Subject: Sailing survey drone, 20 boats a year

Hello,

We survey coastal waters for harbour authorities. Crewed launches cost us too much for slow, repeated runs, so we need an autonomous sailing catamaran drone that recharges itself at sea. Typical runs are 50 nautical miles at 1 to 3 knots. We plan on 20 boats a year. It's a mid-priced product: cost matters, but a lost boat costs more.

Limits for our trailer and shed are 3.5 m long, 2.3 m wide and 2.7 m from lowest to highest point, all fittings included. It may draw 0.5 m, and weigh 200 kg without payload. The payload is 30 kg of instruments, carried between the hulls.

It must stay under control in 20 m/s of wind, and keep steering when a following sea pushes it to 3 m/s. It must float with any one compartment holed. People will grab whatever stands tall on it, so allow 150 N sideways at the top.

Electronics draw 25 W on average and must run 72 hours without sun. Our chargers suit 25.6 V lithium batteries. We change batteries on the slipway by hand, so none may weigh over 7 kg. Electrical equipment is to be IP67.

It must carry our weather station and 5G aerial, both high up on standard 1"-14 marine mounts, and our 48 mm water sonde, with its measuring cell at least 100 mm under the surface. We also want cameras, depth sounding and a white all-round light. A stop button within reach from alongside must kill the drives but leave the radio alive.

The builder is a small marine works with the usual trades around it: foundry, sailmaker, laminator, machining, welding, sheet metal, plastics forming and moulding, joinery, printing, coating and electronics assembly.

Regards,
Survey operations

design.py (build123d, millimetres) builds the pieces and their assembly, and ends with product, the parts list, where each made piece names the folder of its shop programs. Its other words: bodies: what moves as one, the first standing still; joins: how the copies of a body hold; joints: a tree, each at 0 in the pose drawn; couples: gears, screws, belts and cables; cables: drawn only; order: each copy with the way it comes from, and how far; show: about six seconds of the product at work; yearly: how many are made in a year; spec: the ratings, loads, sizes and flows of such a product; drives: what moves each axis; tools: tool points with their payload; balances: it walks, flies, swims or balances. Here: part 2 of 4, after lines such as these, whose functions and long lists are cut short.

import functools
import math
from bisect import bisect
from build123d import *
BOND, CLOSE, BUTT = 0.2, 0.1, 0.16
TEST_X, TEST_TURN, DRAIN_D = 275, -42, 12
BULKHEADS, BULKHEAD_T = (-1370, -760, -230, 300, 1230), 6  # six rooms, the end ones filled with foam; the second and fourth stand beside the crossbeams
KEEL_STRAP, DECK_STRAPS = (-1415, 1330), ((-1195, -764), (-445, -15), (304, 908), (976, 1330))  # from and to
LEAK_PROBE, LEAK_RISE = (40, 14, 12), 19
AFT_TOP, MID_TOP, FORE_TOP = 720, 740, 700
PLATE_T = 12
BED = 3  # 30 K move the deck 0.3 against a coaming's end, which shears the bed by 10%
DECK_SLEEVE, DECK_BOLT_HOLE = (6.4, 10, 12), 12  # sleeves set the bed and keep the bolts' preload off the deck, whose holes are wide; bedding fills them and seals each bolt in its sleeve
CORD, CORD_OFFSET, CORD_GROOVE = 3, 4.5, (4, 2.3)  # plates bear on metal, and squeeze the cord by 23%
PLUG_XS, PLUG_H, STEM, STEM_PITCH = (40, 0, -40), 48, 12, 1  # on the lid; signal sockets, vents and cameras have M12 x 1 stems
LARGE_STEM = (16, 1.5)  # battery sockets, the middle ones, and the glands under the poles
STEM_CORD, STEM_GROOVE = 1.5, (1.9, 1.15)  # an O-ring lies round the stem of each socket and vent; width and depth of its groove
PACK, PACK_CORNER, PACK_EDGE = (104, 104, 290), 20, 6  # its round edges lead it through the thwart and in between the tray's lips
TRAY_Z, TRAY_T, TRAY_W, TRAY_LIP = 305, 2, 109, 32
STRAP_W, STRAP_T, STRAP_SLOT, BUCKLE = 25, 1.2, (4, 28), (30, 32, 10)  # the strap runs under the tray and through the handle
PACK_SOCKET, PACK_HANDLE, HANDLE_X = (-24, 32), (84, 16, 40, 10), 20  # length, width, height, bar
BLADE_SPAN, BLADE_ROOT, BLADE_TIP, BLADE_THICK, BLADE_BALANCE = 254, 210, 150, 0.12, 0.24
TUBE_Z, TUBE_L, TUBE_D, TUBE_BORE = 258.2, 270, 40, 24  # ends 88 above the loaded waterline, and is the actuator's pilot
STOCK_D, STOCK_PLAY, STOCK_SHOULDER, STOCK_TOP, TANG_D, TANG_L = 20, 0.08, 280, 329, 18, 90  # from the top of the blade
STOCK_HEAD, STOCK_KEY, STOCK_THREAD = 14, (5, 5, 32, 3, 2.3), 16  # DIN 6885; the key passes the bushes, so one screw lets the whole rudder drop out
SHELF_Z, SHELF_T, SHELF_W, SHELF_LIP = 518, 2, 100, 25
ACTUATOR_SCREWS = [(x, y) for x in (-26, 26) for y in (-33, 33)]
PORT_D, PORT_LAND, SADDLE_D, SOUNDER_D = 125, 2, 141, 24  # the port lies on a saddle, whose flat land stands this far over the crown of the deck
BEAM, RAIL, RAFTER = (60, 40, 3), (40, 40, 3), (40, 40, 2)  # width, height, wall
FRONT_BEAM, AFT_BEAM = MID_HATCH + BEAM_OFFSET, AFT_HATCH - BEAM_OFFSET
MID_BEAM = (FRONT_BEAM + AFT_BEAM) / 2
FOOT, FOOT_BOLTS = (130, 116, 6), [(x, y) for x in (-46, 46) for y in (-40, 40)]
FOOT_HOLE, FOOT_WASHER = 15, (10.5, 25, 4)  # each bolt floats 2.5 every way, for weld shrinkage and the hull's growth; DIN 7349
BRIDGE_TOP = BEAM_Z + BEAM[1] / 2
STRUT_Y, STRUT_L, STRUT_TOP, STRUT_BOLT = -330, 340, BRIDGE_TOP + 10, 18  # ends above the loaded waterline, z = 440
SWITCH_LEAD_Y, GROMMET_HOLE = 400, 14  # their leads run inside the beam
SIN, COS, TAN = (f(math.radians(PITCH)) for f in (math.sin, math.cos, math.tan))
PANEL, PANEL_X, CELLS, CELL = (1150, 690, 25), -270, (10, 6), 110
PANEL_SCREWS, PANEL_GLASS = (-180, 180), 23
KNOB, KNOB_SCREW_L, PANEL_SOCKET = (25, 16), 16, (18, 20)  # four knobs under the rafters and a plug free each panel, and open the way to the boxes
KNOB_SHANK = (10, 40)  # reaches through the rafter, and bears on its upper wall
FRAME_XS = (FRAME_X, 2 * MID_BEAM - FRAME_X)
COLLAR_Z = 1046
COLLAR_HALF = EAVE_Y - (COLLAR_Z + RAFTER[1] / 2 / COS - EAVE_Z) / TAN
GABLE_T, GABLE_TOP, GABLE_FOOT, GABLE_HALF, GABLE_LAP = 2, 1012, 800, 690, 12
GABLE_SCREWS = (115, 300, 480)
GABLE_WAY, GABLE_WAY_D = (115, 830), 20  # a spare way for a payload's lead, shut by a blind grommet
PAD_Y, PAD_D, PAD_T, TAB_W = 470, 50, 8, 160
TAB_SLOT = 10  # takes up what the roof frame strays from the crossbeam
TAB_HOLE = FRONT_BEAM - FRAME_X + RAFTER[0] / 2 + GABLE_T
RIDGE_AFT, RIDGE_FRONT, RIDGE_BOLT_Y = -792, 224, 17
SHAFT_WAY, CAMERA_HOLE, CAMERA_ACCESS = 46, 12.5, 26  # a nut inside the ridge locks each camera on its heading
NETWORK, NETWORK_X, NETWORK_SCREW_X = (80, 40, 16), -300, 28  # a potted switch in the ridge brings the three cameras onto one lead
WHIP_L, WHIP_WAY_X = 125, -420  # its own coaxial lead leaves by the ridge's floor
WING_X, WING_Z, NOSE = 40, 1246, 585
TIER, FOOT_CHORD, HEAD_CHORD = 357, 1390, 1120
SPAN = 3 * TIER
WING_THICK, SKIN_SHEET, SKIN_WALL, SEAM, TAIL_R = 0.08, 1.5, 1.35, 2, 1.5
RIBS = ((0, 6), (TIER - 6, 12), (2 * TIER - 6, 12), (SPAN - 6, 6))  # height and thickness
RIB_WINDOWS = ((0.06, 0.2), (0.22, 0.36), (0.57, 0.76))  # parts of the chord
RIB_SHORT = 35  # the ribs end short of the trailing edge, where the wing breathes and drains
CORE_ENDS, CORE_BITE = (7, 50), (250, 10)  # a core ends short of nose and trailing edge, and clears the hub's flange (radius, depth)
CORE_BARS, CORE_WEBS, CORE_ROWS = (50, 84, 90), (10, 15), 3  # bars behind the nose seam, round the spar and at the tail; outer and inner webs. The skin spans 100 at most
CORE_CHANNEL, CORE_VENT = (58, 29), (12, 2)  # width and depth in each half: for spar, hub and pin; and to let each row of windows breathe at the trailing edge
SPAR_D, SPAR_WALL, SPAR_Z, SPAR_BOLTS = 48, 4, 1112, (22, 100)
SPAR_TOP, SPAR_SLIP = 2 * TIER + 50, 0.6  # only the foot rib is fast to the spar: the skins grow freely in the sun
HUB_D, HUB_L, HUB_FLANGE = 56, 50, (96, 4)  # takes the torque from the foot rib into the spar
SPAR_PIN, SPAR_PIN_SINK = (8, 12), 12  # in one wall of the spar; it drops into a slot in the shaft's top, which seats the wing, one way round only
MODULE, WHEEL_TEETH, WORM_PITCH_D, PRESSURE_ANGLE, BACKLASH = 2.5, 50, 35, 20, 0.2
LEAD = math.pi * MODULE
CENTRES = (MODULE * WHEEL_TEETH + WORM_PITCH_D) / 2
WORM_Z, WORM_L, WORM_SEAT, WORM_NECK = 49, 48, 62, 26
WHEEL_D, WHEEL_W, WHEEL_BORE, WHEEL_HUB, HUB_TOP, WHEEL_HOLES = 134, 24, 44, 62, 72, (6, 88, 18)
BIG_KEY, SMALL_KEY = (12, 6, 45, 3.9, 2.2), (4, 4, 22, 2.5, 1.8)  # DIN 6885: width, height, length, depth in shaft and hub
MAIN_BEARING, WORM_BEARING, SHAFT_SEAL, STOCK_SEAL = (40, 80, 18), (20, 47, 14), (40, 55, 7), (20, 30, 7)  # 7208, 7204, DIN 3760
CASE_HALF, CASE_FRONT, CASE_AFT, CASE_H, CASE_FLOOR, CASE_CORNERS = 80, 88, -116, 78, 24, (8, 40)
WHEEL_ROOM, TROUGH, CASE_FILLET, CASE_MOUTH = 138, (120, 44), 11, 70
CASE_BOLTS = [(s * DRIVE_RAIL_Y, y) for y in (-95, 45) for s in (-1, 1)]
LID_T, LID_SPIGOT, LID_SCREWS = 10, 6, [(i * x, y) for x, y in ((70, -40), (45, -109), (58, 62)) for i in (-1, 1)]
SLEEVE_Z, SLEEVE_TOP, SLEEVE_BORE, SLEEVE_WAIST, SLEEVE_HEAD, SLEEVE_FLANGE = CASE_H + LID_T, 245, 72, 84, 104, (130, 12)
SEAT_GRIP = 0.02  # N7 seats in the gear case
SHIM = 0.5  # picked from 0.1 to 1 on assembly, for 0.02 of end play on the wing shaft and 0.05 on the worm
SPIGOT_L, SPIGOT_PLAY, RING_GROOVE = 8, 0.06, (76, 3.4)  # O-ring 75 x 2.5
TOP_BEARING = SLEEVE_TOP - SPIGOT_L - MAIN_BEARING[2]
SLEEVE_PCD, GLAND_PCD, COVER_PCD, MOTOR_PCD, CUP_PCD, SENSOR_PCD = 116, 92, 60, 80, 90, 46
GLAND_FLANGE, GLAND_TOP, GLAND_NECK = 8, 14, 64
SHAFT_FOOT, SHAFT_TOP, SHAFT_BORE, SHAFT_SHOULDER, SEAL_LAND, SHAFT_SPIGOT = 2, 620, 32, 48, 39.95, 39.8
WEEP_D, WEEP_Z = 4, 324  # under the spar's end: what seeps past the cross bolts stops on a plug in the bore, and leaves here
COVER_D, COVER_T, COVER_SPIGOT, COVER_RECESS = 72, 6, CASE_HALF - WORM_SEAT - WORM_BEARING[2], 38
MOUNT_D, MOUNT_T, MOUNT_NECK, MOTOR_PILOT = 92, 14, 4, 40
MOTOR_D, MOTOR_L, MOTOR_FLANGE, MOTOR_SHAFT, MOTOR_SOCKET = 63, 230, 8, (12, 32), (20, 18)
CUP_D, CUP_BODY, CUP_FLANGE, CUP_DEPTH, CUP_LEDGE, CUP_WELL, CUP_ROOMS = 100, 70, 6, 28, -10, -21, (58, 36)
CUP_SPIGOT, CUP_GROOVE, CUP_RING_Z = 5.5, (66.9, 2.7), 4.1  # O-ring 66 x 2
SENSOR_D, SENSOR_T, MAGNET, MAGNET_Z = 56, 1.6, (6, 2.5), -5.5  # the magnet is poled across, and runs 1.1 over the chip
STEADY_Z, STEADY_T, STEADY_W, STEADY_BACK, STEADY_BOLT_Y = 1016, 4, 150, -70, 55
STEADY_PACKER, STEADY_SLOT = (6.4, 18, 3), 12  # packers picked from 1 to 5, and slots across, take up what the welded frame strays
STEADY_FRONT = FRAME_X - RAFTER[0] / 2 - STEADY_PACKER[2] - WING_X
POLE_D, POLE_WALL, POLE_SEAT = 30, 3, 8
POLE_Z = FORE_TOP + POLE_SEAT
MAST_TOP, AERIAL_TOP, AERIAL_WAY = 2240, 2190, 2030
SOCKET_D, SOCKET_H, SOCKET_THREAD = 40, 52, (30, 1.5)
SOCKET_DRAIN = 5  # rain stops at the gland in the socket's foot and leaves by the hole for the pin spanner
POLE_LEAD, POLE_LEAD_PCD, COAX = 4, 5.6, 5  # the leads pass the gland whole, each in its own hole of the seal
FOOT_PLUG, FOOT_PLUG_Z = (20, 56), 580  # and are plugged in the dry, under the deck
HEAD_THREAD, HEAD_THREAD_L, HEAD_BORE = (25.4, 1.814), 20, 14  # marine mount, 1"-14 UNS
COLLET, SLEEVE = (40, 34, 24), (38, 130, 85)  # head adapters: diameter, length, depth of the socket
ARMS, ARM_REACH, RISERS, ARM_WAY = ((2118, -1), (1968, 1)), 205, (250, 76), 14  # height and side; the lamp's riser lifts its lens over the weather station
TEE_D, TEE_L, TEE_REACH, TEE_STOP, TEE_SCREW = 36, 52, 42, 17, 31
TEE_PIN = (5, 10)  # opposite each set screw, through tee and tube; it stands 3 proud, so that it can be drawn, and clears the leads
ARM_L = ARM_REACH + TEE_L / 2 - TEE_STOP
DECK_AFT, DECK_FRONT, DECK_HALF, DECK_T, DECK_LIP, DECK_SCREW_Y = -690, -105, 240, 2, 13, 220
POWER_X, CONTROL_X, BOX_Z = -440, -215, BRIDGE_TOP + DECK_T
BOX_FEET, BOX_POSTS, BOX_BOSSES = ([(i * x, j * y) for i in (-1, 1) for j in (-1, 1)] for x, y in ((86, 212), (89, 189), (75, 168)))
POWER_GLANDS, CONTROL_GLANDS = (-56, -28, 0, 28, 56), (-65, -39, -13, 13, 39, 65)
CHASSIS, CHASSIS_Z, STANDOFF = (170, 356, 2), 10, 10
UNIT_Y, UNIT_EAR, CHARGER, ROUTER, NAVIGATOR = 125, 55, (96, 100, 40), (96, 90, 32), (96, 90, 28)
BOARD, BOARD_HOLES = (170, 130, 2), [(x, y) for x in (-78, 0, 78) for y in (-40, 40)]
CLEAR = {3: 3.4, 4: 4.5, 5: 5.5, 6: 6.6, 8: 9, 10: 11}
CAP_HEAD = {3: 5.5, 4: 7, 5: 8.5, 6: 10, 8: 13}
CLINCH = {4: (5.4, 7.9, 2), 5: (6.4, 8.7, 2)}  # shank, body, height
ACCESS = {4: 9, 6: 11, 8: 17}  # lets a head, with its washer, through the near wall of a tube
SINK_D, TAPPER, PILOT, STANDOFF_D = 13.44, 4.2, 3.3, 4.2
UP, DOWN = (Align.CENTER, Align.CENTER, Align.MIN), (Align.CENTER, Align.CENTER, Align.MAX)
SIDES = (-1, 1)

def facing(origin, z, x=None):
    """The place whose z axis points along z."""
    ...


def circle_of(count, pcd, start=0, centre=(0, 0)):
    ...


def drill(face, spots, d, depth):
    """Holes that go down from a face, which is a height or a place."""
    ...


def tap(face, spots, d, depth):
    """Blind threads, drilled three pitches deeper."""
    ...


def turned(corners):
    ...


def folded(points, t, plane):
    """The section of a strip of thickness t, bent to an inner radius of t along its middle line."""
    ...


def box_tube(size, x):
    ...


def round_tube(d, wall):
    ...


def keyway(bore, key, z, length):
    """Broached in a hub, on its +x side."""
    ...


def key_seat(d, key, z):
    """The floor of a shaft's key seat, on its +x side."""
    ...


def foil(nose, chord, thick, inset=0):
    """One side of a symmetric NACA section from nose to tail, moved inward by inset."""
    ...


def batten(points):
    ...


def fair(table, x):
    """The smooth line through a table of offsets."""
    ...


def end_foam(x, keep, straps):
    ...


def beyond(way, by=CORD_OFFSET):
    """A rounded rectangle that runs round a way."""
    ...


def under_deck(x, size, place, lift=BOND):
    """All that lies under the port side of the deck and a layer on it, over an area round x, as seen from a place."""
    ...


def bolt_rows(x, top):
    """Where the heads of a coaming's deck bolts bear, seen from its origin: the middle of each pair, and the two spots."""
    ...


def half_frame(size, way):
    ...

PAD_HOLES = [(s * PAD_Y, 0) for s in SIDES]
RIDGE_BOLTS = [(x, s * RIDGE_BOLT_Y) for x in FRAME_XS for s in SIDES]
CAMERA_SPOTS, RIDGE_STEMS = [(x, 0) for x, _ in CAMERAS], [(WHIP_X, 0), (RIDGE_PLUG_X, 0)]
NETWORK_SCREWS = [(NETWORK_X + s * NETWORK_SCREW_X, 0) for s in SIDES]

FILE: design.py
def make_ridge():
    with BuildPart() as piece:
        extrude(box_tube(BEAM, RIDGE_AFT), RIDGE_FRONT - RIDGE_AFT)
        drill(BEAM[1] / 2, [(WING_X, 0)], SHAFT_WAY, BEAM[1])
        drill(BEAM[1] / 2, RIDGE_BOLTS, ACCESS[4], BEAM[1] / 2)
        drill(0, RIDGE_BOLTS, CLEAR[4], BEAM[1] / 2)
        drill(BEAM[1] / 2, RIDGE_STEMS, STEM, BEAM[2] + 1)
        drill(BEAM[1] / 2, CAMERA_SPOTS, CAMERA_HOLE, BEAM[2] + 1)
        drill(0, CAMERA_SPOTS, CAMERA_ACCESS, BEAM[1] / 2)
        drill(0, NETWORK_SCREWS, CLEAR[4], BEAM[1] / 2)
        drill(0, [(WHIP_WAY_X, 0)], GROMMET_HOLE, BEAM[1] / 2)
    return piece.part


def foot_plate(t):
    with BuildPart() as piece:
        with BuildSketch():
            RectangleRounded(*FOOT[:2], 10)
        extrude(amount=t)
        drill(t, FOOT_BOLTS, FOOT_HOLE, t)
    return piece.part


def make_beam_foot():
    return foot_plate(FOOT[2])


def make_foot_block():
    """Makes up for the sheer under the aft beam. It is metal, so that the foot bolts keep their 20 kN, and the foot holds 12 kN by friction."""
    return foot_plate(MID_TOP - AFT_TOP)


def make_probe_strut():
    with BuildPart() as piece:
        extrude(round_tube(POLE_D, POLE_WALL), STRUT_L)
        drill(facing((0, -POLE_D / 2, STRUT_BOLT), (0, -1, 0)), [(0, 0)], CLEAR[5], POLE_D)
    return piece.part


GABLE_HOLES = [(s * (COLLAR_HALF + along * COS), COLLAR_Z - along * SIN) for s in SIDES for along in GABLE_SCREWS]
GABLE_EDGE = COLLAR_Z + GABLE_LAP / COS + COLLAR_HALF * TAN  # the height at which its sloping edges would meet
GABLE = [(s * y, z) for s in SIDES for y, z in (((GABLE_EDGE - GABLE_TOP) / TAN, GABLE_TOP), (GABLE_HALF, GABLE_EDGE - GABLE_HALF * TAN), (GABLE_HALF, GABLE_FOOT))[::-s]]
TAB_Z = BRIDGE_TOP + PAD_T + GABLE_T / 2
TAB = [(GABLE_FOOT + 2, GABLE_T / 2), (TAB_Z, GABLE_T / 2), (TAB_Z, TAB_HOLE + 14)]


def make_gable():
    """Lies flat: x is the boat's y and y its height. Two tabs fold out over the crossbeam."""
    with BuildPart() as piece:
        with BuildSketch():
            Polygon(*GABLE, align=None)
        extrude(amount=GABLE_T)
        for s in SIDES:
            extrude(folded(TAB, GABLE_T, Plane.YZ.offset(s * PAD_Y)), TAB_W / 2, both=True)
        drill(GABLE_T, GABLE_HOLES, CLEAR[4], GABLE_T)
        drill(GABLE_T, [GABLE_WAY], GABLE_WAY_D, GABLE_T)
        with BuildSketch(Plane(facing((0, TAB_Z, TAB_HOLE), (0, 1, 0)))), Locations(*PAD_HOLES):
            SlotOverall(TAB_SLOT, CLEAR[4], rotation=90)
        extrude(amount=GABLE_T, both=True, mode=Mode.SUBTRACT)
    return piece.part


def make_gable_pad():
    with BuildPart() as piece:
        extrude(round_tube(PAD_D, (PAD_D - 8) / 2), PAD_T)
    return piece.part


DECK_SECTION = [(-DECK_HALF, DECK_LIP), (-DECK_HALF, DECK_T / 2), (DECK_HALF, DECK_T / 2), (DECK_HALF, DECK_LIP)]
DECK_SCREWS = [(x, s * DECK_SCREW_Y) for x in (AFT_BEAM, MID_BEAM) for s in SIDES]
DECK_NUTS = [(x0 + x, y) for x0 in (POWER_X, CONTROL_X) for x, y in BOX_FEET]


def make_equipment_deck():
    with BuildPart() as piece:
        extrude(folded(DECK_SECTION, DECK_T, Plane.YZ.offset(DECK_AFT)), DECK_FRONT - DECK_AFT, dir=(1, 0, 0))
        drill(DECK_T, DECK_SCREWS, CLEAR[4], DECK_T)
        drill(DECK_T, DECK_NUTS, CLINCH[5][0], DECK_T)
    return piece.part


UNIT_SCREWS = [(i * UNIT_EAR, j * UNIT_Y) for j in SIDES for i in SIDES]


def make_chassis_plate():
    with BuildPart() as piece:
        with BuildSketch():
            RectangleRounded(*CHASSIS[:2], 6)
        extrude(amount=CHASSIS[2])
        for spots, d in ((BOX_BOSSES, CLEAR[4]), (BOARD_HOLES, STANDOFF_D), (UNIT_SCREWS, CLINCH[4][0])):
            drill(CHASSIS[2], spots, d, CHASSIS[2])
    return piece.part


def main_board():
    with BuildPart() as piece:
        with BuildSketch():
            Rectangle(*BOARD[:2])
        extrude(amount=BOARD[2])
        drill(BOARD[2], BOARD_HOLES, 3.2, BOARD[2])
    return piece.part


def make_power_board():
    return main_board()


def make_autopilot_board():
    return main_board()


def make_encoder_board():
    with BuildPart() as piece:
        Cylinder(SENSOR_D / 2, SENSOR_T, align=UP)
        drill(SENSOR_T, circle_of(3, SENSOR_PCD, 90), 3.2, SENSOR_T)
    return piece.part


# ---------------------------------------------------------------- wing; z counts from its foot

def wing_side(z, inset=0):
    """From the nose to where the trailing edge is rounded."""
    chord = FOOT_CHORD + (HEAD_CHORD - FOOT_CHORD) * z / SPAN - TAIL_R
    return [(x, y + TAIL_R * ((NOSE - x) / chord) ** 3) for x, y in foil(NOSE, chord, WING_THICK, inset)]


def wing_half(z, inset):
    """The port half of a section; one that is inset closes beyond the centre plane."""
    side = [Vector(x, y, z) for x, y in wing_side(z, inset)]
    back = [side[-1], side[-1] + (-3, -7, 0), side[0] + (1, -6 - inset, 0), side[0]] if inset else [side[-1] + (-TAIL_R, -TAIL_R, 0), side[0]]
    tail = [] if inset else [Edge.make_tangent_arc(side[-1], (-1, -0.1, 0), back[0])]
    return Face(Wire([batten(side), *tail, *(Edge.make_line(a, b) for a, b in zip(back, back[1:]))]))


def tier_ends(tier):
    return max(tier * TIER + SEAM / 2 * (tier > 0), 0), (tier + 1) * TIER - SEAM / 2 * (tier < 2)


def skin(tier, side):
    low, high = tier_ends(tier)
    with BuildPart() as piece:
        loft([wing_half(low, 0), wing_half(high, 0)], ruled=True)
        loft([wing_half(low - 5, SKIN_WALL), wing_half(high + 5, SKIN_WALL)], ruled=True, mode=Mode.SUBTRACT)
        split(bisect_by=Plane.XZ.offset(-BUTT / 2), keep=Keep.BOTTOM)
        if side < 0:
            mirror(about=Plane.XZ, mode=Mode.REPLACE)
    return piece.part


def make_lower_left_skin():
    return skin(0, 1)


def make_lower_right_skin():
    return skin(0, -1)


def make_middle_left_skin():
    return skin(1, 1)


def make_middle_right_skin():
    return skin(1, -1)


def make_upper_left_skin():
    return skin(2, 1)


def make_upper_right_skin():
    return skin(2, -1)


CORE_FLAT = Plane.XZ.offset(-BUTT / 2)


def core_ends(tier):
    return sum(RIBS[tier]) + CLOSE, RIBS[tier + 1][0] - CLOSE


def core_tail(z):
    return wing_side(z)[-1][0] + CORE_ENDS[1]


def core_outline(tier):
    """A half core as it lies on its flat face, between two ribs."""
    (low, high), nose = core_ends(tier), NOSE - CORE_ENDS[0]
    with BuildSketch(CORE_FLAT) as outline:
        Polygon((core_tail(low), low), (nose, low), (nose, high), (core_tail(high), high), align=None)
        if tier == 0:
            with Locations((0, low + CORE_BITE[1] - CORE_BITE[0])):
                Circle(CORE_BITE[0], mode=Mode.SUBTRACT)
    return outline.sketch


def core_rows(tier):
    """The middle and the height of each row of windows."""
    (low, high), (outer, inner) = core_ends(tier), CORE_WEBS
    low += CORE_BITE[1] * (tier == 0)
    pitch = (high - low - 2 * outer + inner) / CORE_ROWS
    return [((low + high) / 2 + (k - (CORE_ROWS - 1) / 2) * pitch, pitch - inner) for k in range(CORE_ROWS)]


def core_windows(tier):
    nose, spar, tail = CORE_BARS
    with BuildSketch(CORE_FLAT) as windows:
        for z, height in core_rows(tier):
            for front, back in ((NOSE - CORE_ENDS[0] - nose, spar / 2), (-spar / 2, round(core_tail(z)) + tail)):
                with Locations(((front + back) / 2, z)):
                    RectangleRounded(front - back, height, 16)
    return windows.sketch


def core(tier, side):
    """Routed from rigid polyurethane board of 150 g/l. The skins are strapped and bonded onto the cores, which give the section; nothing is foamed inside the wing."""
    with BuildPart() as piece:
        loft([wing_half(z, SKIN_WALL + BOND) for z in (tier * TIER, (tier + 1) * TIER)], ruled=True)
        extrude(core_outline(tier), WING_THICK * FOOT_CHORD, dir=(0, 1, 0), mode=Mode.INTERSECT)
        extrude(core_windows(tier), WING_THICK * FOOT_CHORD, dir=(0, 1, 0), mode=Mode.SUBTRACT)
        Box(CORE_CHANNEL[0], 2 * CORE_CHANNEL[1], SPAN, align=UP, mode=Mode.SUBTRACT)
        with Locations(*((CORE_BARS[1], 0, z) for z, _ in core_rows(tier))):
            Box(FOOT_CHORD, 2 * CORE_VENT[1], CORE_VENT[0], align=(Align.MAX, Align.CENTER, Align.CENTER), mode=Mode.SUBTRACT)
        if side < 0:
            mirror(about=Plane.XZ, mode=Mode.REPLACE)
    return piece.part


def make_lower_left_core():
    return core(0, 1)


def make_lower_right_core():
    return core(0, -1)


def make_middle_left_core():
    return core(1, 1)


def make_middle_right_core():
    return core(1, -1)


def make_upper_left_core():
    return core(2, 1)


def make_upper_right_core():
    return core(2, -1)


def core_section(z):
    """What lies inside both skins and their glue lines; it lies flat."""
    side = wing_side(z, SKIN_WALL + BOND)
    spline = batten([(x, -y) for x, y in side[:0:-1]] + side)
    edge = spline.trim(RIB_SHORT / spline.length, 1 - RIB_SHORT / spline.length)
    return Face(Wire([edge, Edge.make_line(edge @ 1, edge @ 0)]))


def rib_windows(k, less=0):
    side = wing_side(sum(RIBS[k]), SKIN_WALL + BOND)
    chord, half = side[0][0] - side[-1][0], lambda x: fair(side[::-1], x)
    with BuildSketch() as windows:
        for front, back in RIB_WINDOWS:
            a, b = NOSE - front * chord, NOSE - back * chord
            with Locations(((a + b) / 2, 0)):
                SlotOverall(a - b - less, round(2 * min(half(a), half(b)) - 20) - less)
    return windows.sketch


def rib(k):
    t = RIBS[k][1]
    with BuildPart() as piece:
        extrude(core_section(sum(RIBS[k])), t, dir=(0, 0, 1))
        if k == 0:
            drill(t, [(0, 0)], HUB_D + BOND, t)
        if k in (1, 2):
            drill(t, [(0, 0)], SPAR_D + SPAR_SLIP, t)
            extrude(rib_windows(k), t, mode=Mode.SUBTRACT)
    return piece.part


def make_foot_rib():
    return rib(0)


def make_lower_rib():
    return rib(1)


def make_upper_rib():
    return rib(2)


def make_head_rib():
    return rib(3)


SPAR_L, SPAR_HOLE = WING_Z + SPAR_TOP - SPAR_Z, 8.1
SPAR_PIN_Z = BRIDGE_TOP + SHAFT_TOP - SPAR_PIN_SINK - SPAR_Z
SPAR_FRONT = facing((SPAR_D / 2, 0, 0), (1, 0, 0))
HUB_SEAT = RIBS[0][1] + BOND
SPAR_HUB = [(SPAR_D + BOND, 0, 0.5), (HUB_D, 0, 0.5), (HUB_D, HUB_SEAT), (HUB_FLANGE[0], HUB_SEAT, 0.3), (HUB_FLANGE[0], HUB_SEAT + HUB_FLANGE[1], 0.3), (HUB_D, HUB_SEAT + HUB_FLANGE[1]),
            (HUB_D, HUB_L, 0.5), (SPAR_D + BOND, HUB_L, 0.5)]


def make_spar():
    with BuildPart() as piece:
        extrude(round_tube(SPAR_D, SPAR_WALL), SPAR_L)
        drill(SPAR_FRONT, [(0, z) for z in SPAR_BOLTS], SPAR_HOLE, SPAR_D)
        drill(SPAR_FRONT, [(0, SPAR_PIN_Z)], SPAR_PIN[0], SPAR_D / 2)
    return piece.part


def make_spar_hub():
    with BuildPart() as piece:
        revolve(turned(SPAR_HUB), Axis.Z)
    return piece.part


# ---------------------------------------------------------------- wing drive

WHEEL_TOP = WORM_Z + WHEEL_W / 2
WORM_D, WORM_ROOT, FLANK = WORM_PITCH_D + 2 * MODULE, WORM_PITCH_D - 2.5 * MODULE, math.tan(math.radians(PRESSURE_ANGLE))
WORM_FLAT = LEAD / 2 + BACKLASH - 2.5 * MODULE * FLANK  # width of the groove's floor
HOB_R, THROAT_R = WORM_PITCH_D / 2 + 1.25 * MODULE, WORM_PITCH_D / 2 - MODULE
WORM_END, WORM_BORE_L = CASE_HALF + MOUNT_T - 5, 30
WHEEL_KEY_Z = (CASE_FLOOR + HUB_TOP) / 2
SHAFT_SLOT = (SPAR_HOLE, 8, 40, 6)  # width, height, length and depth, as a key seat; it runs out at the top
SHAFT_SLOT_Z = SHAFT_TOP - SPAR_PIN_SINK + (SHAFT_SLOT[2] - SHAFT_SLOT[0]) / 2
SHAFT_HOLES = [SPAR_Z - BRIDGE_TOP + z for z in SPAR_BOLTS]
SHAFT_FRONT = facing((SHAFT_SHOULDER / 2, 0, 0), (1, 0, 0))  # holes along the chord lie where the wind bends the shaft least
SEAL_TOP, SHOULDER_Z, LAND_Z = SLEEVE_TOP + GLAND_TOP, TOP_BEARING - SHIM, TOP_BEARING + MAIN_BEARING[2] + 1
SPIGOT = MAIN_BEARING[1] - SPIGOT_PLAY

SHAFT = [(SHAFT_BORE, SHAFT_FOOT), (MAIN_BEARING[0], SHAFT_FOOT, 1), (MAIN_BEARING[0], CASE_FLOOR), (WHEEL_BORE - 0.02, CASE_FLOOR, 0.5), (WHEEL_BORE - 0.02, HUB_TOP),
         (SHAFT_SHOULDER, HUB_TOP, 0.3), (SHAFT_SHOULDER, SHOULDER_Z, 0.3), (MAIN_BEARING[0], SHOULDER_Z), (MAIN_BEARING[0], LAND_Z), (SEAL_LAND, LAND_Z + 1),
         (SEAL_LAND, SEAL_TOP + 20), (SHAFT_SPIGOT, SEAL_TOP + 21), (SHAFT_SPIGOT, SHAFT_TOP, 1.5), (SHAFT_BORE, SHAFT_TOP)]
WHEEL = [(WHEEL_BORE, CASE_FLOOR, 0.5), (52, CASE_FLOOR), (52, CASE_FLOOR + 2), (WHEEL_HUB, CASE_FLOOR + 2, 1), (WHEEL_HUB, HUB_TOP, 1), (WHEEL_BORE, HUB_TOP, 0.5)]
WORM = [(0, -WORM_SEAT - WORM_BEARING[2]), (WORM_BEARING[0], -WORM_SEAT - WORM_BEARING[2], 1), (WORM_BEARING[0], -WORM_SEAT), (WORM_NECK, -WORM_SEAT, 0.5),
        (WORM_NECK, -WORM_L / 2), (WORM_D, -WORM_L / 2, 3), (WORM_D, WORM_L / 2, 3), (WORM_NECK, WORM_L / 2), (WORM_NECK, WORM_SEAT, 0.5), (WORM_BEARING[0], WORM_SEAT),
        (WORM_BEARING[0], WORM_END, 0.5), (MOTOR_SHAFT[0], WORM_END, 0.5), (MOTOR_SHAFT[0], WORM_END - WORM_BORE_L), (0, WORM_END - WORM_BORE_L)]
MOTOR_MOUNT = [(MOTOR_PILOT, -COVER_SPIGOT), (WORM_BEARING[1] - SPIGOT_PLAY, -COVER_SPIGOT, 0.5), (WORM_BEARING[1] - SPIGOT_PLAY, 0), (COVER_D, 0, 0.3), (COVER_D, MOUNT_NECK),
               (MOUNT_D, MOUNT_NECK, 0.5), (MOUNT_D, MOUNT_T, 0.5), (MOTOR_PILOT, MOUNT_T, 0.5)]
BEARING_SLEEVE = [(SLEEVE_BORE, SLEEVE_Z - SPIGOT_L), (SPIGOT, SLEEVE_Z - SPIGOT_L, 0.8), (SPIGOT, SLEEVE_Z), (SLEEVE_FLANGE[0], SLEEVE_Z, 0.5), (SLEEVE_FLANGE[0], SLEEVE_Z + SLEEVE_FLANGE[1], 0.5),
                  (SLEEVE_WAIST + 8, SLEEVE_Z + SLEEVE_FLANGE[1]), (SLEEVE_WAIST, SLEEVE_Z + SLEEVE_FLANGE[1] + 4), (SLEEVE_WAIST, TOP_BEARING - 24), (SLEEVE_HEAD, TOP_BEARING - 4),
                  (SLEEVE_HEAD, SLEEVE_TOP, 1), (MAIN_BEARING[1], SLEEVE_TOP, 1), (MAIN_BEARING[1], TOP_BEARING), (SLEEVE_BORE, TOP_BEARING)]
SEAL_GLAND = [(CASE_MOUTH, -SPIGOT_L), (SPIGOT, -SPIGOT_L, 0.8), (SPIGOT, 0), (SLEEVE_HEAD, 0, 0.5), (SLEEVE_HEAD, GLAND_FLANGE, 1), (GLAND_NECK, GLAND_FLANGE), (GLAND_NECK, GLAND_TOP, 0.5),
              (SHAFT_SEAL[1], GLAND_TOP, 0.8), (SHAFT_SEAL[1], GLAND_TOP - 2 * SHAFT_SEAL[2]), (SHAFT_WAY, GLAND_TOP - 2 * SHAFT_SEAL[2]), (SHAFT_WAY, 3 - SPIGOT_L), (CASE_MOUTH, 3 - SPIGOT_L)]
WORM_COVER = [(0, -1), (COVER_RECESS, -1), (COVER_RECESS, SHIM - COVER_SPIGOT), (WORM_BEARING[1] - SPIGOT_PLAY, SHIM - COVER_SPIGOT, 0.5), (WORM_BEARING[1] - SPIGOT_PLAY, 0), (COVER_D, 0, 0.3), (COVER_D, COVER_T, 0.5), (0, COVER_T)]
ENCODER_CUP = [(0, -CUP_DEPTH), (CUP_BODY, -CUP_DEPTH, 2), (CUP_BODY, -CUP_FLANGE), (CUP_D, -CUP_FLANGE, 0.5), (CUP_D, 0, 0.5), (CASE_MOUTH - 0.1, 0), (CASE_MOUTH - 0.1, CUP_SPIGOT, 0.5),
               (CUP_ROOMS[0], CUP_SPIGOT, 0.5), (CUP_ROOMS[0], CUP_LEDGE), (CUP_ROOMS[1], CUP_LEDGE), (CUP_ROOMS[1], CUP_WELL), (0, CUP_WELL)]
MAGNET_PLUG = [(0, MAGNET_Z + MAGNET[1]), (MAGNET[0] + 0.1, MAGNET_Z + MAGNET[1]), (MAGNET[0] + 0.1, MAGNET_Z), (14, MAGNET_Z, 0.5), (14, -1), (37, -1, 0.5), (37, SHAFT_FOOT),
               (SHAFT_BORE - BOND, SHAFT_FOOT), (SHAFT_BORE - BOND, 16, 1), (0, 16)]
RING_Z = 1.8  # from a spigot's shoulder to its groove


def ring_groove(size, top):
    root, width = size
    return turned([(root, top), (root + 6, top), (root + 6, top - width), (root, top - width)])


def make_wing_shaft():
    with BuildPart() as piece:
        revolve(turned(SHAFT), Axis.Z)
        extrude(key_seat(WHEEL_BORE, BIG_KEY, WHEEL_KEY_Z), BIG_KEY[1], mode=Mode.SUBTRACT)
        extrude(key_seat(SHAFT_SPIGOT, SHAFT_SLOT, SHAFT_SLOT_Z), SHAFT_SLOT[1], mode=Mode.SUBTRACT)
        drill(SHAFT_FRONT, [(0, z) for z in SHAFT_HOLES], SPAR_HOLE, SHAFT_SHOULDER)
        drill(SHAFT_FRONT, [(0, WEEP_Z)], WEEP_D, SHAFT_SHOULDER)
    return piece.part


def wheel_flank(z, r, side):
    """The angle from the middle of a gap to its flank, at radius r and z over the worm's axis: as far as the hob reaches while it rolls."""
    tip, turns = math.sqrt(HOB_R**2 - z**2), []
    for reach in (tip + (CENTRES - r - tip) * k / 40 for k in range(41)):
        along = LEAD * math.atan2(z, reach) / math.tau + side * (LEAD / 4 - (math.hypot(z, reach) - WORM_PITCH_D / 2) * FLANK)
        swing = math.acos(min((CENTRES - reach) / r, 1))
        turns += [s * swing - (s * r * math.sin(swing) - along) / (MODULE * WHEEL_TEETH / 2) for s in SIDES]
    return side * max(side * turn for turn in turns)


def wheel_section(z):
    """The middle of a gap lies on +x."""
    root, tip = CENTRES - math.sqrt(HOB_R**2 - z**2), min(CENTRES - math.sqrt(THROAT_R**2 - z**2), WHEEL_D / 2)
    flanks = {s: [(r, wheel_flank(z, r, s)) for r in (root + (tip - root) * share for share in (0.06, 0.3, 0.65, 1))] for s in SIDES}
    flank = lambda k, s: [(r * math.cos(a + k * math.tau / WHEEL_TEETH), r * math.sin(a + k * math.tau / WHEEL_TEETH), WORM_Z + z) for r, a in flanks[s]]
    edges = []
    for k in range(WHEEL_TEETH):
        rise, fall = flank(k, 1), flank(k + 1, -1)
        edges += [batten(rise), Edge.make_line(rise[-1], fall[-1]), batten(fall[::-1]), Edge.make_line(fall[0], flank(k + 1, 1)[0])]
    return Face(Wire(edges))


def make_worm_wheel():
    """Its throat wraps the worm, which bears along a line on each tooth."""
    with BuildPart() as piece:
        loft([wheel_section(k * WHEEL_W / 4) for k in range(-2, 3)])
        drill(WHEEL_TOP, [(0, 0)], WHEEL_BORE + 2, WHEEL_W)
        revolve(turned(WHEEL), Axis.Z)
        keyway(WHEEL_BORE, BIG_KEY, CASE_FLOOR, HUB_TOP - CASE_FLOOR)
        drill(WHEEL_TOP, circle_of(*WHEEL_HOLES[:2], 30), WHEEL_HOLES[2], WHEEL_W)
    return piece.part

def make_worm():
    """One right-hand start; at z = 0 the groove lies on +x. Its hollow end takes the motor's shaft."""
    over = WORM_D / 2 + 0.5
    mouth = WORM_FLAT / 2 + (over - WORM_ROOT / 2) * FLANK
    groove = Face(Wire.make_polygon([(WORM_ROOT / 2, 0, -WORM_FLAT / 2), (over, 0, -mouth), (over, 0, mouth), (WORM_ROOT / 2, 0, WORM_FLAT / 2)]))
    one_turn = Solid.sweep(groove, Wire([Edge.make_helix(LEAD, LEAD, WORM_PITCH_D / 2)]), is_frenet=True)
    with BuildPart() as piece:
        revolve(turned(WORM), Axis.Z)
        for k in range(-4, 4):
            add(Pos(0, 0, k * LEAD) * one_turn, mode=Mode.SUBTRACT)
        keyway(MOTOR_SHAFT[0], SMALL_KEY, WORM_END - WORM_BORE_L, WORM_BORE_L)
    return piece.part


def case_outline():
    with BuildSketch() as outline:
        with Locations((0, (CASE_FRONT + CASE_AFT) / 2)):
            Rectangle(2 * CASE_HALF, CASE_FRONT - CASE_AFT)
        fillet(outline.vertices().group_by(Axis.Y)[0], CASE_CORNERS[0])
        fillet(outline.vertices().group_by(Axis.Y)[-1], CASE_CORNERS[1])
    return outline.sketch


def case_room():
    with BuildSketch(Plane.XY.offset(CASE_FLOOR)) as room:
        Circle(WHEEL_ROOM / 2)
        with Locations((0, -CENTRES)):
            RectangleRounded(*TROUGH, CASE_FILLET)
    return room.sketch


def lead_in(face, d, size=0.8):
    """The chamfer at the mouth of a bore."""
    with Locations(face):
        Cone(d / 2 - 0.1, d / 2 + size, size + 0.1, align=DOWN, mode=Mode.SUBTRACT)


def make_gear_case():
    under = facing((0, 0, 0), (0, 0, -1))
    with BuildPart() as piece:
        extrude(case_outline(), CASE_H)
        extrude(case_room(), CASE_H, mode=Mode.SUBTRACT)
        drill(CASE_FLOOR, [(0, 0)], MAIN_BEARING[1] - SEAT_GRIP, MAIN_BEARING[2])
        lead_in(Pos(0, 0, CASE_FLOOR), MAIN_BEARING[1])
        drill(CASE_FLOOR, [(0, 0)], CASE_MOUTH, CASE_FLOOR)
        lead_in(under, CASE_MOUTH)
        for s in SIDES:
            end = facing((s * CASE_HALF, -CENTRES, WORM_Z), (s, 0, 0))
            drill(end, [(0, 0)], WORM_BEARING[1] - SEAT_GRIP, CASE_HALF)
            lead_in(end, WORM_BEARING[1])
            tap(end, circle_of(4, COVER_PCD, 45), 5, 13)
        tap(CASE_H, LID_SCREWS, 6, 14)
        tap(under, [(x, -y) for x, y in CASE_BOLTS], 8, 14)
        tap(under, circle_of(4, CUP_PCD, 45), 4, 10)
    return piece.part


def make_case_lid():
    with BuildPart() as piece:
        extrude(case_outline(), LID_T)
        Cylinder((WHEEL_ROOM - SPIGOT_PLAY) / 2, LID_SPIGOT, align=DOWN)
        drill(LID_T, [(0, 0)], MAIN_BEARING[1], LID_T + LID_SPIGOT)
        lead_in(Pos(0, 0, LID_T), MAIN_BEARING[1])
        drill(LID_T, LID_SCREWS, CLEAR[6], LID_T)
        tap(LID_T, circle_of(6, SLEEVE_PCD), 6, 10)
    return piece.part


def make_bearing_sleeve():
    with BuildPart() as piece:
        revolve(turned(BEARING_SLEEVE), Axis.Z)
        revolve(ring_groove(RING_GROOVE, SLEEVE_Z - RING_Z), Axis.Z, mode=Mode.SUBTRACT)
        drill(SLEEVE_Z + SLEEVE_FLANGE[1], circle_of(6, SLEEVE_PCD), CLEAR[6], SLEEVE_FLANGE[1])
        tap(SLEEVE_TOP, circle_of(4, GLAND_PCD, 45), 6, 14)
    return piece.part


def make_seal_gland():
    with BuildPart() as piece:
        revolve(turned(SEAL_GLAND), Axis.Z)
        revolve(ring_groove(RING_GROOVE, -RING_Z), Axis.Z, mode=Mode.SUBTRACT)
        drill(GLAND_FLANGE, circle_of(4, GLAND_PCD, 45), CLEAR[6], GLAND_FLANGE)
    return piece.part


def make_worm_cover():
    with BuildPart() as piece:
        revolve(turned(WORM_COVER), Axis.Z)
        drill(COVER_T, circle_of(4, COVER_PCD, 45), CLEAR[5], COVER_T)
    return piece.part


COUNTERBORE = (10, 6)


def make_motor_mount():
    """Shuts the worm's other bearing in, and centres the motor on it."""
    with BuildPart() as piece:
        revolve(turned(MOTOR_MOUNT), Axis.Z)
        drill(MOUNT_T, circle_of(4, COVER_PCD, 45), CLEAR[5], MOUNT_T)
        drill(MOUNT_T, circle_of(4, COVER_PCD, 45), *COUNTERBORE)
        drill(MOUNT_T, circle_of(4, MOTOR_PCD), 5, MOUNT_T - MOUNT_NECK)
    return piece.part


def make_encoder_cup():
    with BuildPart() as piece:
        revolve(turned(ENCODER_CUP), Axis.Z)
        revolve(ring_groove(CUP_GROOVE, CUP_RING_Z), Axis.Z, mode=Mode.SUBTRACT)
        drill(CUP_WELL, [(0, 0)], 12, CUP_DEPTH)  # M12 x 1.5 cable gland
        drill(0, circle_of(4, CUP_PCD, 45), CLEAR[4], CUP_FLANGE)
        tap(CUP_LEDGE, circle_of(3, SENSOR_PCD, 90), 3, 8)
    return piece.part


def make_magnet_plug():
    with BuildPart() as piece:
        revolve(turned(MAGNET_PLUG), Axis.Z)
    return piece.part


STEADY_BOLT_Z = COLLAR_Z - STEADY_Z
STEADY = [(STEADY_BACK, STEADY_T / 2), (STEADY_FRONT - STEADY_T / 2, STEADY_T / 2), (STEADY_FRONT - STEADY_T / 2, STEADY_BOLT_Z + 16)]


def make_sleeve_steady():
    """Ties the head of the bearing sleeve to the roof frame."""
    with BuildPart() as piece:
        extrude(folded(STEADY, STEADY_T, Plane.XZ), STEADY_W / 2, both=True)
        drill(STEADY_T, [(0, 0)], SLEEVE_HEAD + 0.4, STEADY_T)
        with BuildSketch(Plane.YZ.offset(STEADY_FRONT)), Locations(*((s * STEADY_BOLT_Y, STEADY_BOLT_Z) for s in SIDES)):
            SlotOverall(STEADY_SLOT, CLEAR[6])
        extrude(amount=-STEADY_T, mode=Mode.SUBTRACT)
    return piece.part



POLE_FIT = POLE_D + 2 * BOND  # a glue line round the bare ends of the tubes, and room for their powder coat in the tees
SOCKET_RELIEF, HEAD_RELIEF = (27.6, 3), (22.6, 3.5)
POLE_SOCKET = [(LARGE_STEM[0], -PLATE_T), (SOCKET_THREAD[0], -PLATE_T, 1.2), (SOCKET_THREAD[0], 0), (SOCKET_D, 0, 0.3), (SOCKET_D, SOCKET_H, 1.5), (POLE_FIT, SOCKET_H, 0.8), (POLE_FIT, POLE_SEAT), (LARGE_STEM[0], POLE_SEAT)]
SOCKET_SIDE = facing((SOCKET_D / 2, 0, POLE_SEAT / 2), (1, 0, 0))


def relief(size, z0):
    return turned([(size[0], z0), (size[0] + 5, z0), (size[0] + 5, z0 + size[1]), (size[0], z0 + size[1])])


def make_pole_socket():
    with BuildPart() as piece:
        revolve(turned(POLE_SOCKET), Axis.Z)
        revolve(relief(SOCKET_RELIEF, -SOCKET_RELIEF[1]), Axis.Z, mode=Mode.SUBTRACT)
        drill(SOCKET_SIDE, [(0, 0)], SOCKET_DRAIN, SOCKET_D)
    return piece.part


def adapter_section(d, length, depth):
    """z = 0 is the top of the pole."""
    top = length - depth
    return [(POLE_FIT, -depth, 0.8), (d, -depth, 1), (d, top, 0.5), (HEAD_THREAD[0], top), (HEAD_THREAD[0], top + HEAD_THREAD_L, 1.4), (HEAD_BORE, top + HEAD_THREAD_L), (HEAD_BORE, 0), (POLE_FIT, 0)]


def adapter(d, length, depth):
    with BuildPart() as piece:
        revolve(turned(adapter_section(d, length, depth)), Axis.Z)
        revolve(relief(HEAD_RELIEF, length - depth), Axis.Z, mode=Mode.SUBTRACT)
    return piece.part


def make_station_adapter():
    return adapter(*COLLET)


def make_aerial_adapter():
    return adapter(*SLEEVE)


MAST_WAYS = [(z - POLE_Z, (0, s, 0)) for z, s in ARMS]
AERIAL_WAYS = [(AERIAL_WAY - POLE_Z, (1, 0, 0))]
ARM_WAYS = [(ARM_REACH - TEE_STOP, (1, 0, 0))]
PIN_DEPTH = TEE_SCREW - TEE_STOP  # from the end of a tube to its pin
MAST_PINS = [(z - POLE_Z, (s, 0, 0)) for z, s in ARMS]
ARM_PINS = [(PIN_DEPTH, (0, 1, 0)), (ARM_REACH - TEE_STOP, (0, -1, 0))]
LAMP_PINS, GNSS_PINS = ([(PIN_DEPTH, (-s, 0, 0))] for _, s in ARMS)


def pole(length, ways=(), pins=()):
    """A tube, with holes in one wall for the leads and for the pins of its tees."""
    with BuildPart() as piece:
        extrude(round_tube(POLE_D, POLE_WALL), length)
        for d, holes in ((ARM_WAY, ways), (TEE_PIN[0], pins)):
            for z, way in holes:
                drill(facing((0, 0, z), [-v for v in way]), [(0, 0)], d, POLE_D)
    return piece.part


def make_instrument_pole():
    return pole(MAST_TOP - POLE_Z, MAST_WAYS, MAST_PINS)


def make_aerial_pole():
    return pole(AERIAL_TOP - POLE_Z, AERIAL_WAYS)


def make_side_arm():
    return pole(ARM_L, ARM_WAYS, ARM_PINS)


def make_lamp_riser():
    return pole(RISERS[0], pins=LAMP_PINS)


def make_gnss_riser():
    return pole(RISERS[1], pins=GNSS_PINS)


# ---------------------------------------------------------------- standard parts

def spun(corners):
    with BuildPart() as piece:
        revolve(turned(corners), Axis.Z)
    return piece.part


def hexagon(across, z):
    with BuildSketch(Plane.XY.offset(z)) as outline:
        RegularPolygon(across / 2, 6, major_radius=False)
    return outline.sketch


def screw(head, d, length, key):
    """head: the corners of its section, from the shank outward."""
    with BuildPart() as piece:
        revolve(turned([(0, -length), (d, -length, min(0.12 * d, 0.6)), *head, (0, head[-1][1])]), Axis.Z)
        extrude(hexagon(key, head[-1][1]), -0.55 * min(d, head[-1][1] or d), mode=Mode.SUBTRACT)
    return piece.part


def make_cap_screw(d, length):
    return screw([(d, 0), (CAP_HEAD[d], 0), (CAP_HEAD[d], d, d / 12)], d, length, {3: 2.5, 4: 3, 5: 4, 6: 5, 8: 6}[d])


def make_countersunk_screw(length):
    return screw([(6, -(SINK_D - 6) / 2), (SINK_D, 0)], 6, length, 4)


def make_button_screw(length):
    return screw([(6, 0), (10.5, 0), (10.5, 0.5), (9.5, 1.3), (7.5, 2.4), (5, 3.3)], 6, length, 4)


def make_set_screw(length):
    return screw([(6, 0)], 6, length, 3)


def make_tapping_screw(length):
    return spun([(0, -length), (0.8, -length), (TAPPER, 3.4 - length), (TAPPER, 0), (8, 0), (8, 2), (5.2, 3.5), (0, 3.5)])


def make_foot_bolt(length):
    with BuildPart() as piece:
        revolve(turned([(0, -length), (10, -length, 0.6), (10, 0), (0, 0)]), Axis.Z)
        extrude(hexagon(16, 0), 6.4)
    return piece.part


def make_nut(d, across, height, insert=0):
    with BuildPart() as piece:
        extrude(hexagon(across, 0), height)
        if insert:
            Cylinder(0.45 * across, insert, align=UP)
        drill(height + insert, [(0, 0)], d, height + insert)
    return piece.part


def make_ring(bore, d, width):
    return spun([(bore, 0), (d, 0), (d, width), (bore, width)])


def make_clinch_nut(d):
    shank, body, height = CLINCH[d]
    return spun([(d, -0.9), (shank, -0.9), (shank, 0), (body, 0), (body, height), (d, height)])


def make_bearing_ring(size, inner):
    bore, d, width = size
    race = bore + 0.32 * (d - bore)
    return spun([(bore, 0, 0.6), (race, 0), (race, width), (bore, width, 0.6)] if inner else [(race + 0.6, 0), (d, 0, 0.6), (d, width, 0.6), (race + 0.6, width)])


def make_lip_seal(bore, d, width):
    return spun([(bore + 3, 0), (d, 0, 0.5), (d, width), (d - 2.5, width), (d - 2.5, 1.5), (bore + 4, 1.5), (bore + 4, width - 1), (bore + 1.5, width - 1), (bore - 0.4, width - 2.5)])


def make_o_ring(bore, cord):
    with BuildPart() as piece:
        Torus((bore + cord) / 2, cord / 2)
    return piece.part


def make_cord_seal(way):
    """It is squeezed between a plate or lid and the floor of its groove."""
    with BuildSketch(Plane.XY.offset(-CORD_GROOVE[1] / 2)) as outline:
        RectangleRounded(*beyond(way))
    path = outline.sketch.wire()
    with BuildPart() as piece:
        with BuildSketch(Plane(path @ 0, z_dir=path % 0)):
            Circle(CORD / 2)
        sweep(path=path)
    return piece.part


def make_grommet(hole, bore, wall):
    return spun([(bore, -wall - 2), (hole - 1, -wall - 2), (hole + 1, -wall), (hole, -wall), (hole, 0), (hole + 5, 0), (hole + 5, 2, 1), (bore, 2)])


def make_key(key):
    with BuildPart() as piece:
        extrude(key_seat(2 * key[3], key, 0), key[1])
    return piece.part


def make_dowel(d, length):
    return spun([(0, 0), (d, 0, 0.5), (d, length, 0.5), (0, length)])


def make_knob_screw():
    (d, height), (shank, reach) = KNOB, KNOB_SHANK
    grip, top = reach + height / 2, reach + height
    with BuildPart() as piece:
        revolve(turned([(0, -KNOB_SCREW_L), (6, -KNOB_SCREW_L, 0.6), (6, 0), (shank, 0), (shank, reach), (14, reach), (14, grip), (d, grip, 1), (d, top, 1.5), (0, top)]), Axis.Z)
        drill(top, circle_of(6, d + 3), 7, height / 2)
    return piece.part


def make_magnet():
    return spun([(0, 0), (MAGNET[0], 0, 0.2), (MAGNET[0], MAGNET[1], 0.2), (0, MAGNET[1])])


def make_cable_gland(d):
    across, height, bore = {12: (15, 22, 6.5), 16: (19, 25, 10)}[d]
    with BuildPart() as piece:
        revolve(turned([(0, -8), (d, -8), (d, 0), (0.8 * across, 3.5), (0.8 * across, 5.5), (1.12 * across, 5.5), (1.12 * across, height - 6), (0.8 * across, height), (0, height)]), Axis.Z)
        extrude(hexagon(across, 0), 3.5)
        drill(height, [(0, 0)], bore, height + 8)
    return piece.part


def make_shaft_plug():
    """Its nut swells the rubber in the bore; z = 0 is its upper washer."""
    with BuildPart() as piece:
        revolve(turned([(0, -20), (SHAFT_BORE - 2, -20), (SHAFT_BORE + 0.4, -16), (SHAFT_BORE + 0.4, -2), (SHAFT_BORE - 2, 0), (6, 0), (6, 12), (0, 12)]), Axis.Z)
        extrude(hexagon(10, 0), 6)
    return piece.part


def make_tube_plug():
    w, h, wall = BEAM
    with BuildPart() as piece:
        with BuildSketch():
            RectangleRounded(w, h, wall + 1)
        extrude(amount=3)
        with BuildSketch():
            RectangleRounded(w - 2 * wall, h - 2 * wall, 1)
            RectangleRounded(w - 2 * wall - 4, h - 2 * wall - 4, 1, mode=Mode.SUBTRACT)
        extrude(amount=-14)
    return piece.part


def make_tube_cap(d, wall):
    spigot = d - 2 * wall - BOND
    return spun([(0, 0), (spigot - 4, 0), (spigot - 4, -12), (spigot, -12, 0.5), (spigot, 0), (d, 0), (d, 2, 1), (0, 2)])


def make_shaft_boot():
    hub = 0.95 * MAIN_BEARING[0]
    return spun([(hub, 3), (54, 3), (68, 2), (70, -4), (74, -4), (72, 5), (50, 9), (48, 16), (hub, 16)])


TEE_BOSS = 21
TEE_SCREWS = [facing((x, TEE_BOSS, 0), (0, 1, 0)) for x in (0, TEE_SCREW)]
TEE_PINS = [facing((x, -TEE_BOSS, 0), (0, -1, 0)) for x in (0, TEE_SCREW)]


def make_rail_tee():
    with BuildPart() as piece:
        Cylinder(TEE_D / 2, TEE_L)
        Cylinder(TEE_D / 2 - 0.2, TEE_REACH, rotation=(0, 90, 0), align=UP)
        with Locations(*TEE_SCREWS):
            Cylinder(5.5, 8, align=DOWN)
        Cylinder(POLE_FIT / 2, TEE_L, mode=Mode.SUBTRACT)
        branch = facing((TEE_REACH, 0, 0), (1, 0, 0))
        drill(branch, [(0, 0)], POLE_FIT, TEE_REACH - TEE_STOP)
        drill(branch, [(0, 0)], 24, TEE_REACH)
        for place in TEE_SCREWS:
            drill(place, [(0, 0)], 6, 10)
        for place in TEE_PINS:
            drill(place, [(0, 0)], *TEE_PIN)
    return piece.part


# ---------------------------------------------------------------- bought units

def make_stern_foam():
    return end_foam(BULKHEADS[0] - BULKHEAD_T / 2 - BOND, Keep.BOTTOM, [(-1, (KEEL_STRAP[0] - BOND, BULKHEADS[0] + 100))])


def make_bow_foam():
    return end_foam(BULKHEADS[-1] + BULKHEAD_T / 2 + BOND, Keep.TOP, [(way, (BULKHEADS[-1] - 100, ends[1] + BOND)) for way, ends in ((-1, KEEL_STRAP), (1, DECK_STRAPS[-1]))])


def make_bedding(x, top, size, way):
    """Laid as a bead, and squeezed out until the coaming stands on its sleeves. Its origin is the coaming's."""
    over, below = (under_deck(x, size, Pos(x, 0, top - PLATE_T), lift) for lift in (BED - CLOSE, CLOSE))
    with BuildPart() as piece:
        extrude(half_frame(size, way), 80, dir=(0, 0, -1))
        add(over, mode=Mode.INTERSECT)
        add(below, mode=Mode.SUBTRACT)
        mirror(about=Plane.XZ)
        for row, spots in bolt_rows(x, top):
            drill(row, spots, DECK_SLEEVE[1] + BOND, 20)
    return piece.part


def make_inspection_port():
    """The way to the steering gear."""
    with BuildPart() as piece:
        revolve(turned([(0, -8), (PORT_D - 12, -8), (PORT_D - 12, -26), (PORT_D, -26, 1), (PORT_D, CLOSE), (PORT_D + 10, CLOSE), (PORT_D + 10, 3, 1.5), (PORT_D - 6, 3), (PORT_D - 6, 2), (PORT_D - 8, 2), (PORT_D - 8, 3), (0, 3)]), Axis.Z)
        drill(3, [(0, -22), (0, 22)], 26, 7)
    return piece.part


def make_drain_plug():
    return spun([(0, -8), (DRAIN_D, -8, 0.5), (DRAIN_D, CLOSE), (20, CLOSE), (20, 2.5, 1), (0, 2.5)])


def make_echo_sounder():
    with BuildPart() as piece:
        revolve(turned([(0, -30), (SOUNDER_D, -30, 1), (SOUNDER_D, 7), (18, 18), (9, 22), (7, 36, 1), (0, 36)]), Axis.Z)
        with BuildSketch(Plane.XY.offset(0.8)):
            with Locations((20, 0)):
                SlotOverall(140, 34)
        extrude(amount=7)
    return piece.part


def make_leak_probe():
    with BuildPart() as piece:
        Box(*LEAK_PROBE, align=UP)
        fillet(piece.edges().filter_by(Axis.Z), 4)
    return piece.part


def make_battery():
    with BuildPart() as piece:
        with BuildSketch():
            RectangleRounded(*PACK[:2], PACK_CORNER)
        extrude(amount=PACK[2])
        fillet(piece.faces().filter_by(Axis.Z).edges(), PACK_EDGE)
        with Locations((*PACK_SOCKET, PACK[2])):
            Cylinder(10, 20, align=UP)
        length, width, height, bar = PACK_HANDLE
        with BuildSketch(Plane.YZ.offset(HANDLE_X)), Locations((0, PACK[2])):
            RectangleRounded(length, 2 * height, 18)
            RectangleRounded(length - 2 * bar, 2 * (height - bar), 18 - bar, mode=Mode.SUBTRACT)
        extrude(amount=width / 2, both=True)
    return piece.part


def make_battery_strap():
    """Drawn tight round pack and tray; its buckle lies on top, under the lid."""
    with BuildPart() as piece:
        with BuildSketch(Plane.XZ) as loop:
            for t, mode in ((STRAP_T, Mode.ADD), (0, Mode.SUBTRACT)):
                with BuildSketch(mode=Mode.PRIVATE) as outline, Locations((0, (PACK[2] - TRAY_T) / 2)):
                    Rectangle(PACK[0] + 2 * t, PACK[2] + TRAY_T + 2 * t)
                    fillet(outline.vertices().group_by(Axis.Y)[-1], PACK_EDGE + t)
                    fillet(outline.vertices().group_by(Axis.Y)[0], 1 + t)
                add(outline.sketch, mode=mode)
        extrude(loop.sketch, STRAP_W / 2, both=True)
        with Locations((PACK_SOCKET[0], 0, PACK[2])):
            Box(*BUCKLE, align=UP)
    return piece.part


def stem_seat(d):
    groove = d + 2 * STEM_GROOVE[0]
    return [(d, STEM_GROOVE[1]), (groove, STEM_GROOVE[1]), (groove, 0), (d + 7, 0)]


PLUG_STEM = 15


def make_deck_plug(d):
    """A bulkhead socket with its plug. Its inner lead is a pigtail with a plug of its own"""
    with BuildPart() as piece:
        revolve(turned([(0, -PLUG_STEM), (d, -PLUG_STEM), *stem_seat(d), (d + 7, 2), (d + 4, 2), (d + 4, 8), (d + 10, 9), (d + 10, 34), (11, PLUG_H), (0, PLUG_H)]), Axis.Z)
        extrude(hexagon(d + 7, 2), 3)
    return piece.part


POLE_LEADS = circle_of(3, POLE_LEAD_PCD, 180)


def make_pole_gland(spots, lead):
    """Its cap points into the hull. Its seal is drawn shut round the leads."""
    d = LARGE_STEM[0]
    with BuildPart() as piece:
        revolve(turned([(0, -PLUG_STEM), (d, -PLUG_STEM), *stem_seat(d), (d + 7, 2), (d, 2), (d, 8), (d + 5, 8), (d + 5, 20), (d - 1, 26), (0, 26)]), Axis.Z)
        extrude(hexagon(d + 7, 2), 4)
        drill(26, spots, lead, 26 + PLUG_STEM)
    return piece.part


def make_foot_plug():
    d, length = FOOT_PLUG
    return spun([(0, 0), (11, 0), (d, 14), (d, length / 2 - 1), (d - 4, length / 2 - 1), (d - 4, length / 2 + 1), (d, length / 2 + 1), (d, length - 14), (13, length), (0, length)])


def make_network_switch():
    with BuildPart() as piece:
        Box(*NETWORK, align=UP)
        fillet(piece.edges().filter_by(Axis.Z), 4)
        drill(8, [(s * NETWORK_SCREW_X, 0) for s in SIDES], 4, 8)
    return piece.part


def make_vent():
    return spun([(0, -10), (STEM, -10), *stem_seat(STEM), (19, 5), (11, 6), (11, 26), (19, 30), (19, 40, 3), (0, 40)])


ACTUATOR_FLANGE, ACTUATOR_BODY, ACTUATOR_PILOT = (68, 82, 5), (80, 52, 65), 15
ACTUATOR_LEAD, ACTUATOR_SOCKET = (ACTUATOR_BODY[0] / 2, 0, 48), (14, 12)
OUTPUT_ENDS, OUTPUT_D, OUTPUT_COLLAR = [BLADE_SPAN + z - SHELF_Z for z in (STOCK_SHOULDER, STOCK_TOP + 1)], 25, (34, 30, 50)


def make_rudder_actuator():
    """Its hollow output takes the stock, and has stops at 38 degrees each way. It lifts straight out through the inspection port."""
    with BuildPart() as piece:
        with BuildSketch():
            RectangleRounded(*ACTUATOR_FLANGE[:2], 8)
        extrude(amount=ACTUATOR_FLANGE[2])
        with BuildSketch():
            RectangleRounded(*ACTUATOR_BODY[:2], 12)
        extrude(amount=ACTUATOR_BODY[2])
        with Locations(facing(ACTUATOR_LEAD, (1, 0, 0))):
            Cylinder(ACTUATOR_SOCKET[0] / 2, ACTUATOR_SOCKET[1], align=UP)
        drill(ACTUATOR_FLANGE[2], ACTUATOR_SCREWS, CLEAR[5], ACTUATOR_FLANGE[2])
        drill(ACTUATOR_PILOT, [(0, 0)], TUBE_D + CLOSE, ACTUATOR_PILOT)
        lead_in(facing((0, 0, 0), (0, 0, -1)), TUBE_D + CLOSE)
        drill(ACTUATOR_BODY[2], [(0, 0)], OUTPUT_D + CLOSE, ACTUATOR_BODY[2])
        d, low, high = OUTPUT_COLLAR
        drill(high + CLOSE, [(0, 0)], d + CLOSE, high - low + 2 * CLOSE)
    return piece.part


def make_actuator_shaft():
    (foot, top), (d, low, high) = OUTPUT_ENDS, OUTPUT_COLLAR
    with BuildPart() as piece:
        revolve(turned([(STOCK_HEAD, foot, 0.5), (OUTPUT_D, foot), (OUTPUT_D, low), (d, low), (d, high), (OUTPUT_D, high), (OUTPUT_D, top), (STOCK_HEAD, top)]), Axis.Z)
        keyway(STOCK_HEAD, STOCK_KEY, foot, top - foot)
    return piece.part


def make_wing_motor():
    """Gearhead, motor and brake. Its face is z = 0, and its shaft points to -z."""
    with BuildPart() as piece:
        revolve(turned([(0, 20), (15.1, 20), (15.1, -3), (MOTOR_PILOT - 0.04, -3, 0.3), (MOTOR_PILOT - 0.04, 0), (MOUNT_D, 0, 0.5), (MOUNT_D, MOTOR_FLANGE, 0.5), (MOTOR_D, MOTOR_FLANGE),
                        (MOTOR_D, MOTOR_L, 3), (MOTOR_SOCKET[0], MOTOR_L), (MOTOR_SOCKET[0], MOTOR_L + MOTOR_SOCKET[1], 1), (0, MOTOR_L + MOTOR_SOCKET[1])]), Axis.Z)
        drill(MOTOR_FLANGE, circle_of(4, MOTOR_PCD), CLEAR[5], MOTOR_FLANGE)
    return piece.part


def make_motor_shaft():
    d, length = MOTOR_SHAFT
    with BuildPart() as piece:
        revolve(turned([(0, -length), (d - 0.02, -length, 0.5), (d - 0.02, -3), (15, -3), (15, 19.9), (0, 19.9)]), Axis.Z)
        extrude(key_seat(d, SMALL_KEY, 2 + SMALL_KEY[2] / 2 - length), SMALL_KEY[1])
    return piece.part


PANEL_THREADS = [(x - PANEL_X, y) for x in FRAME_XS for y in PANEL_SCREWS]
JUNCTION = (POWER_X + POWER_GLANDS[1] - PANEL_X, 0, 2)
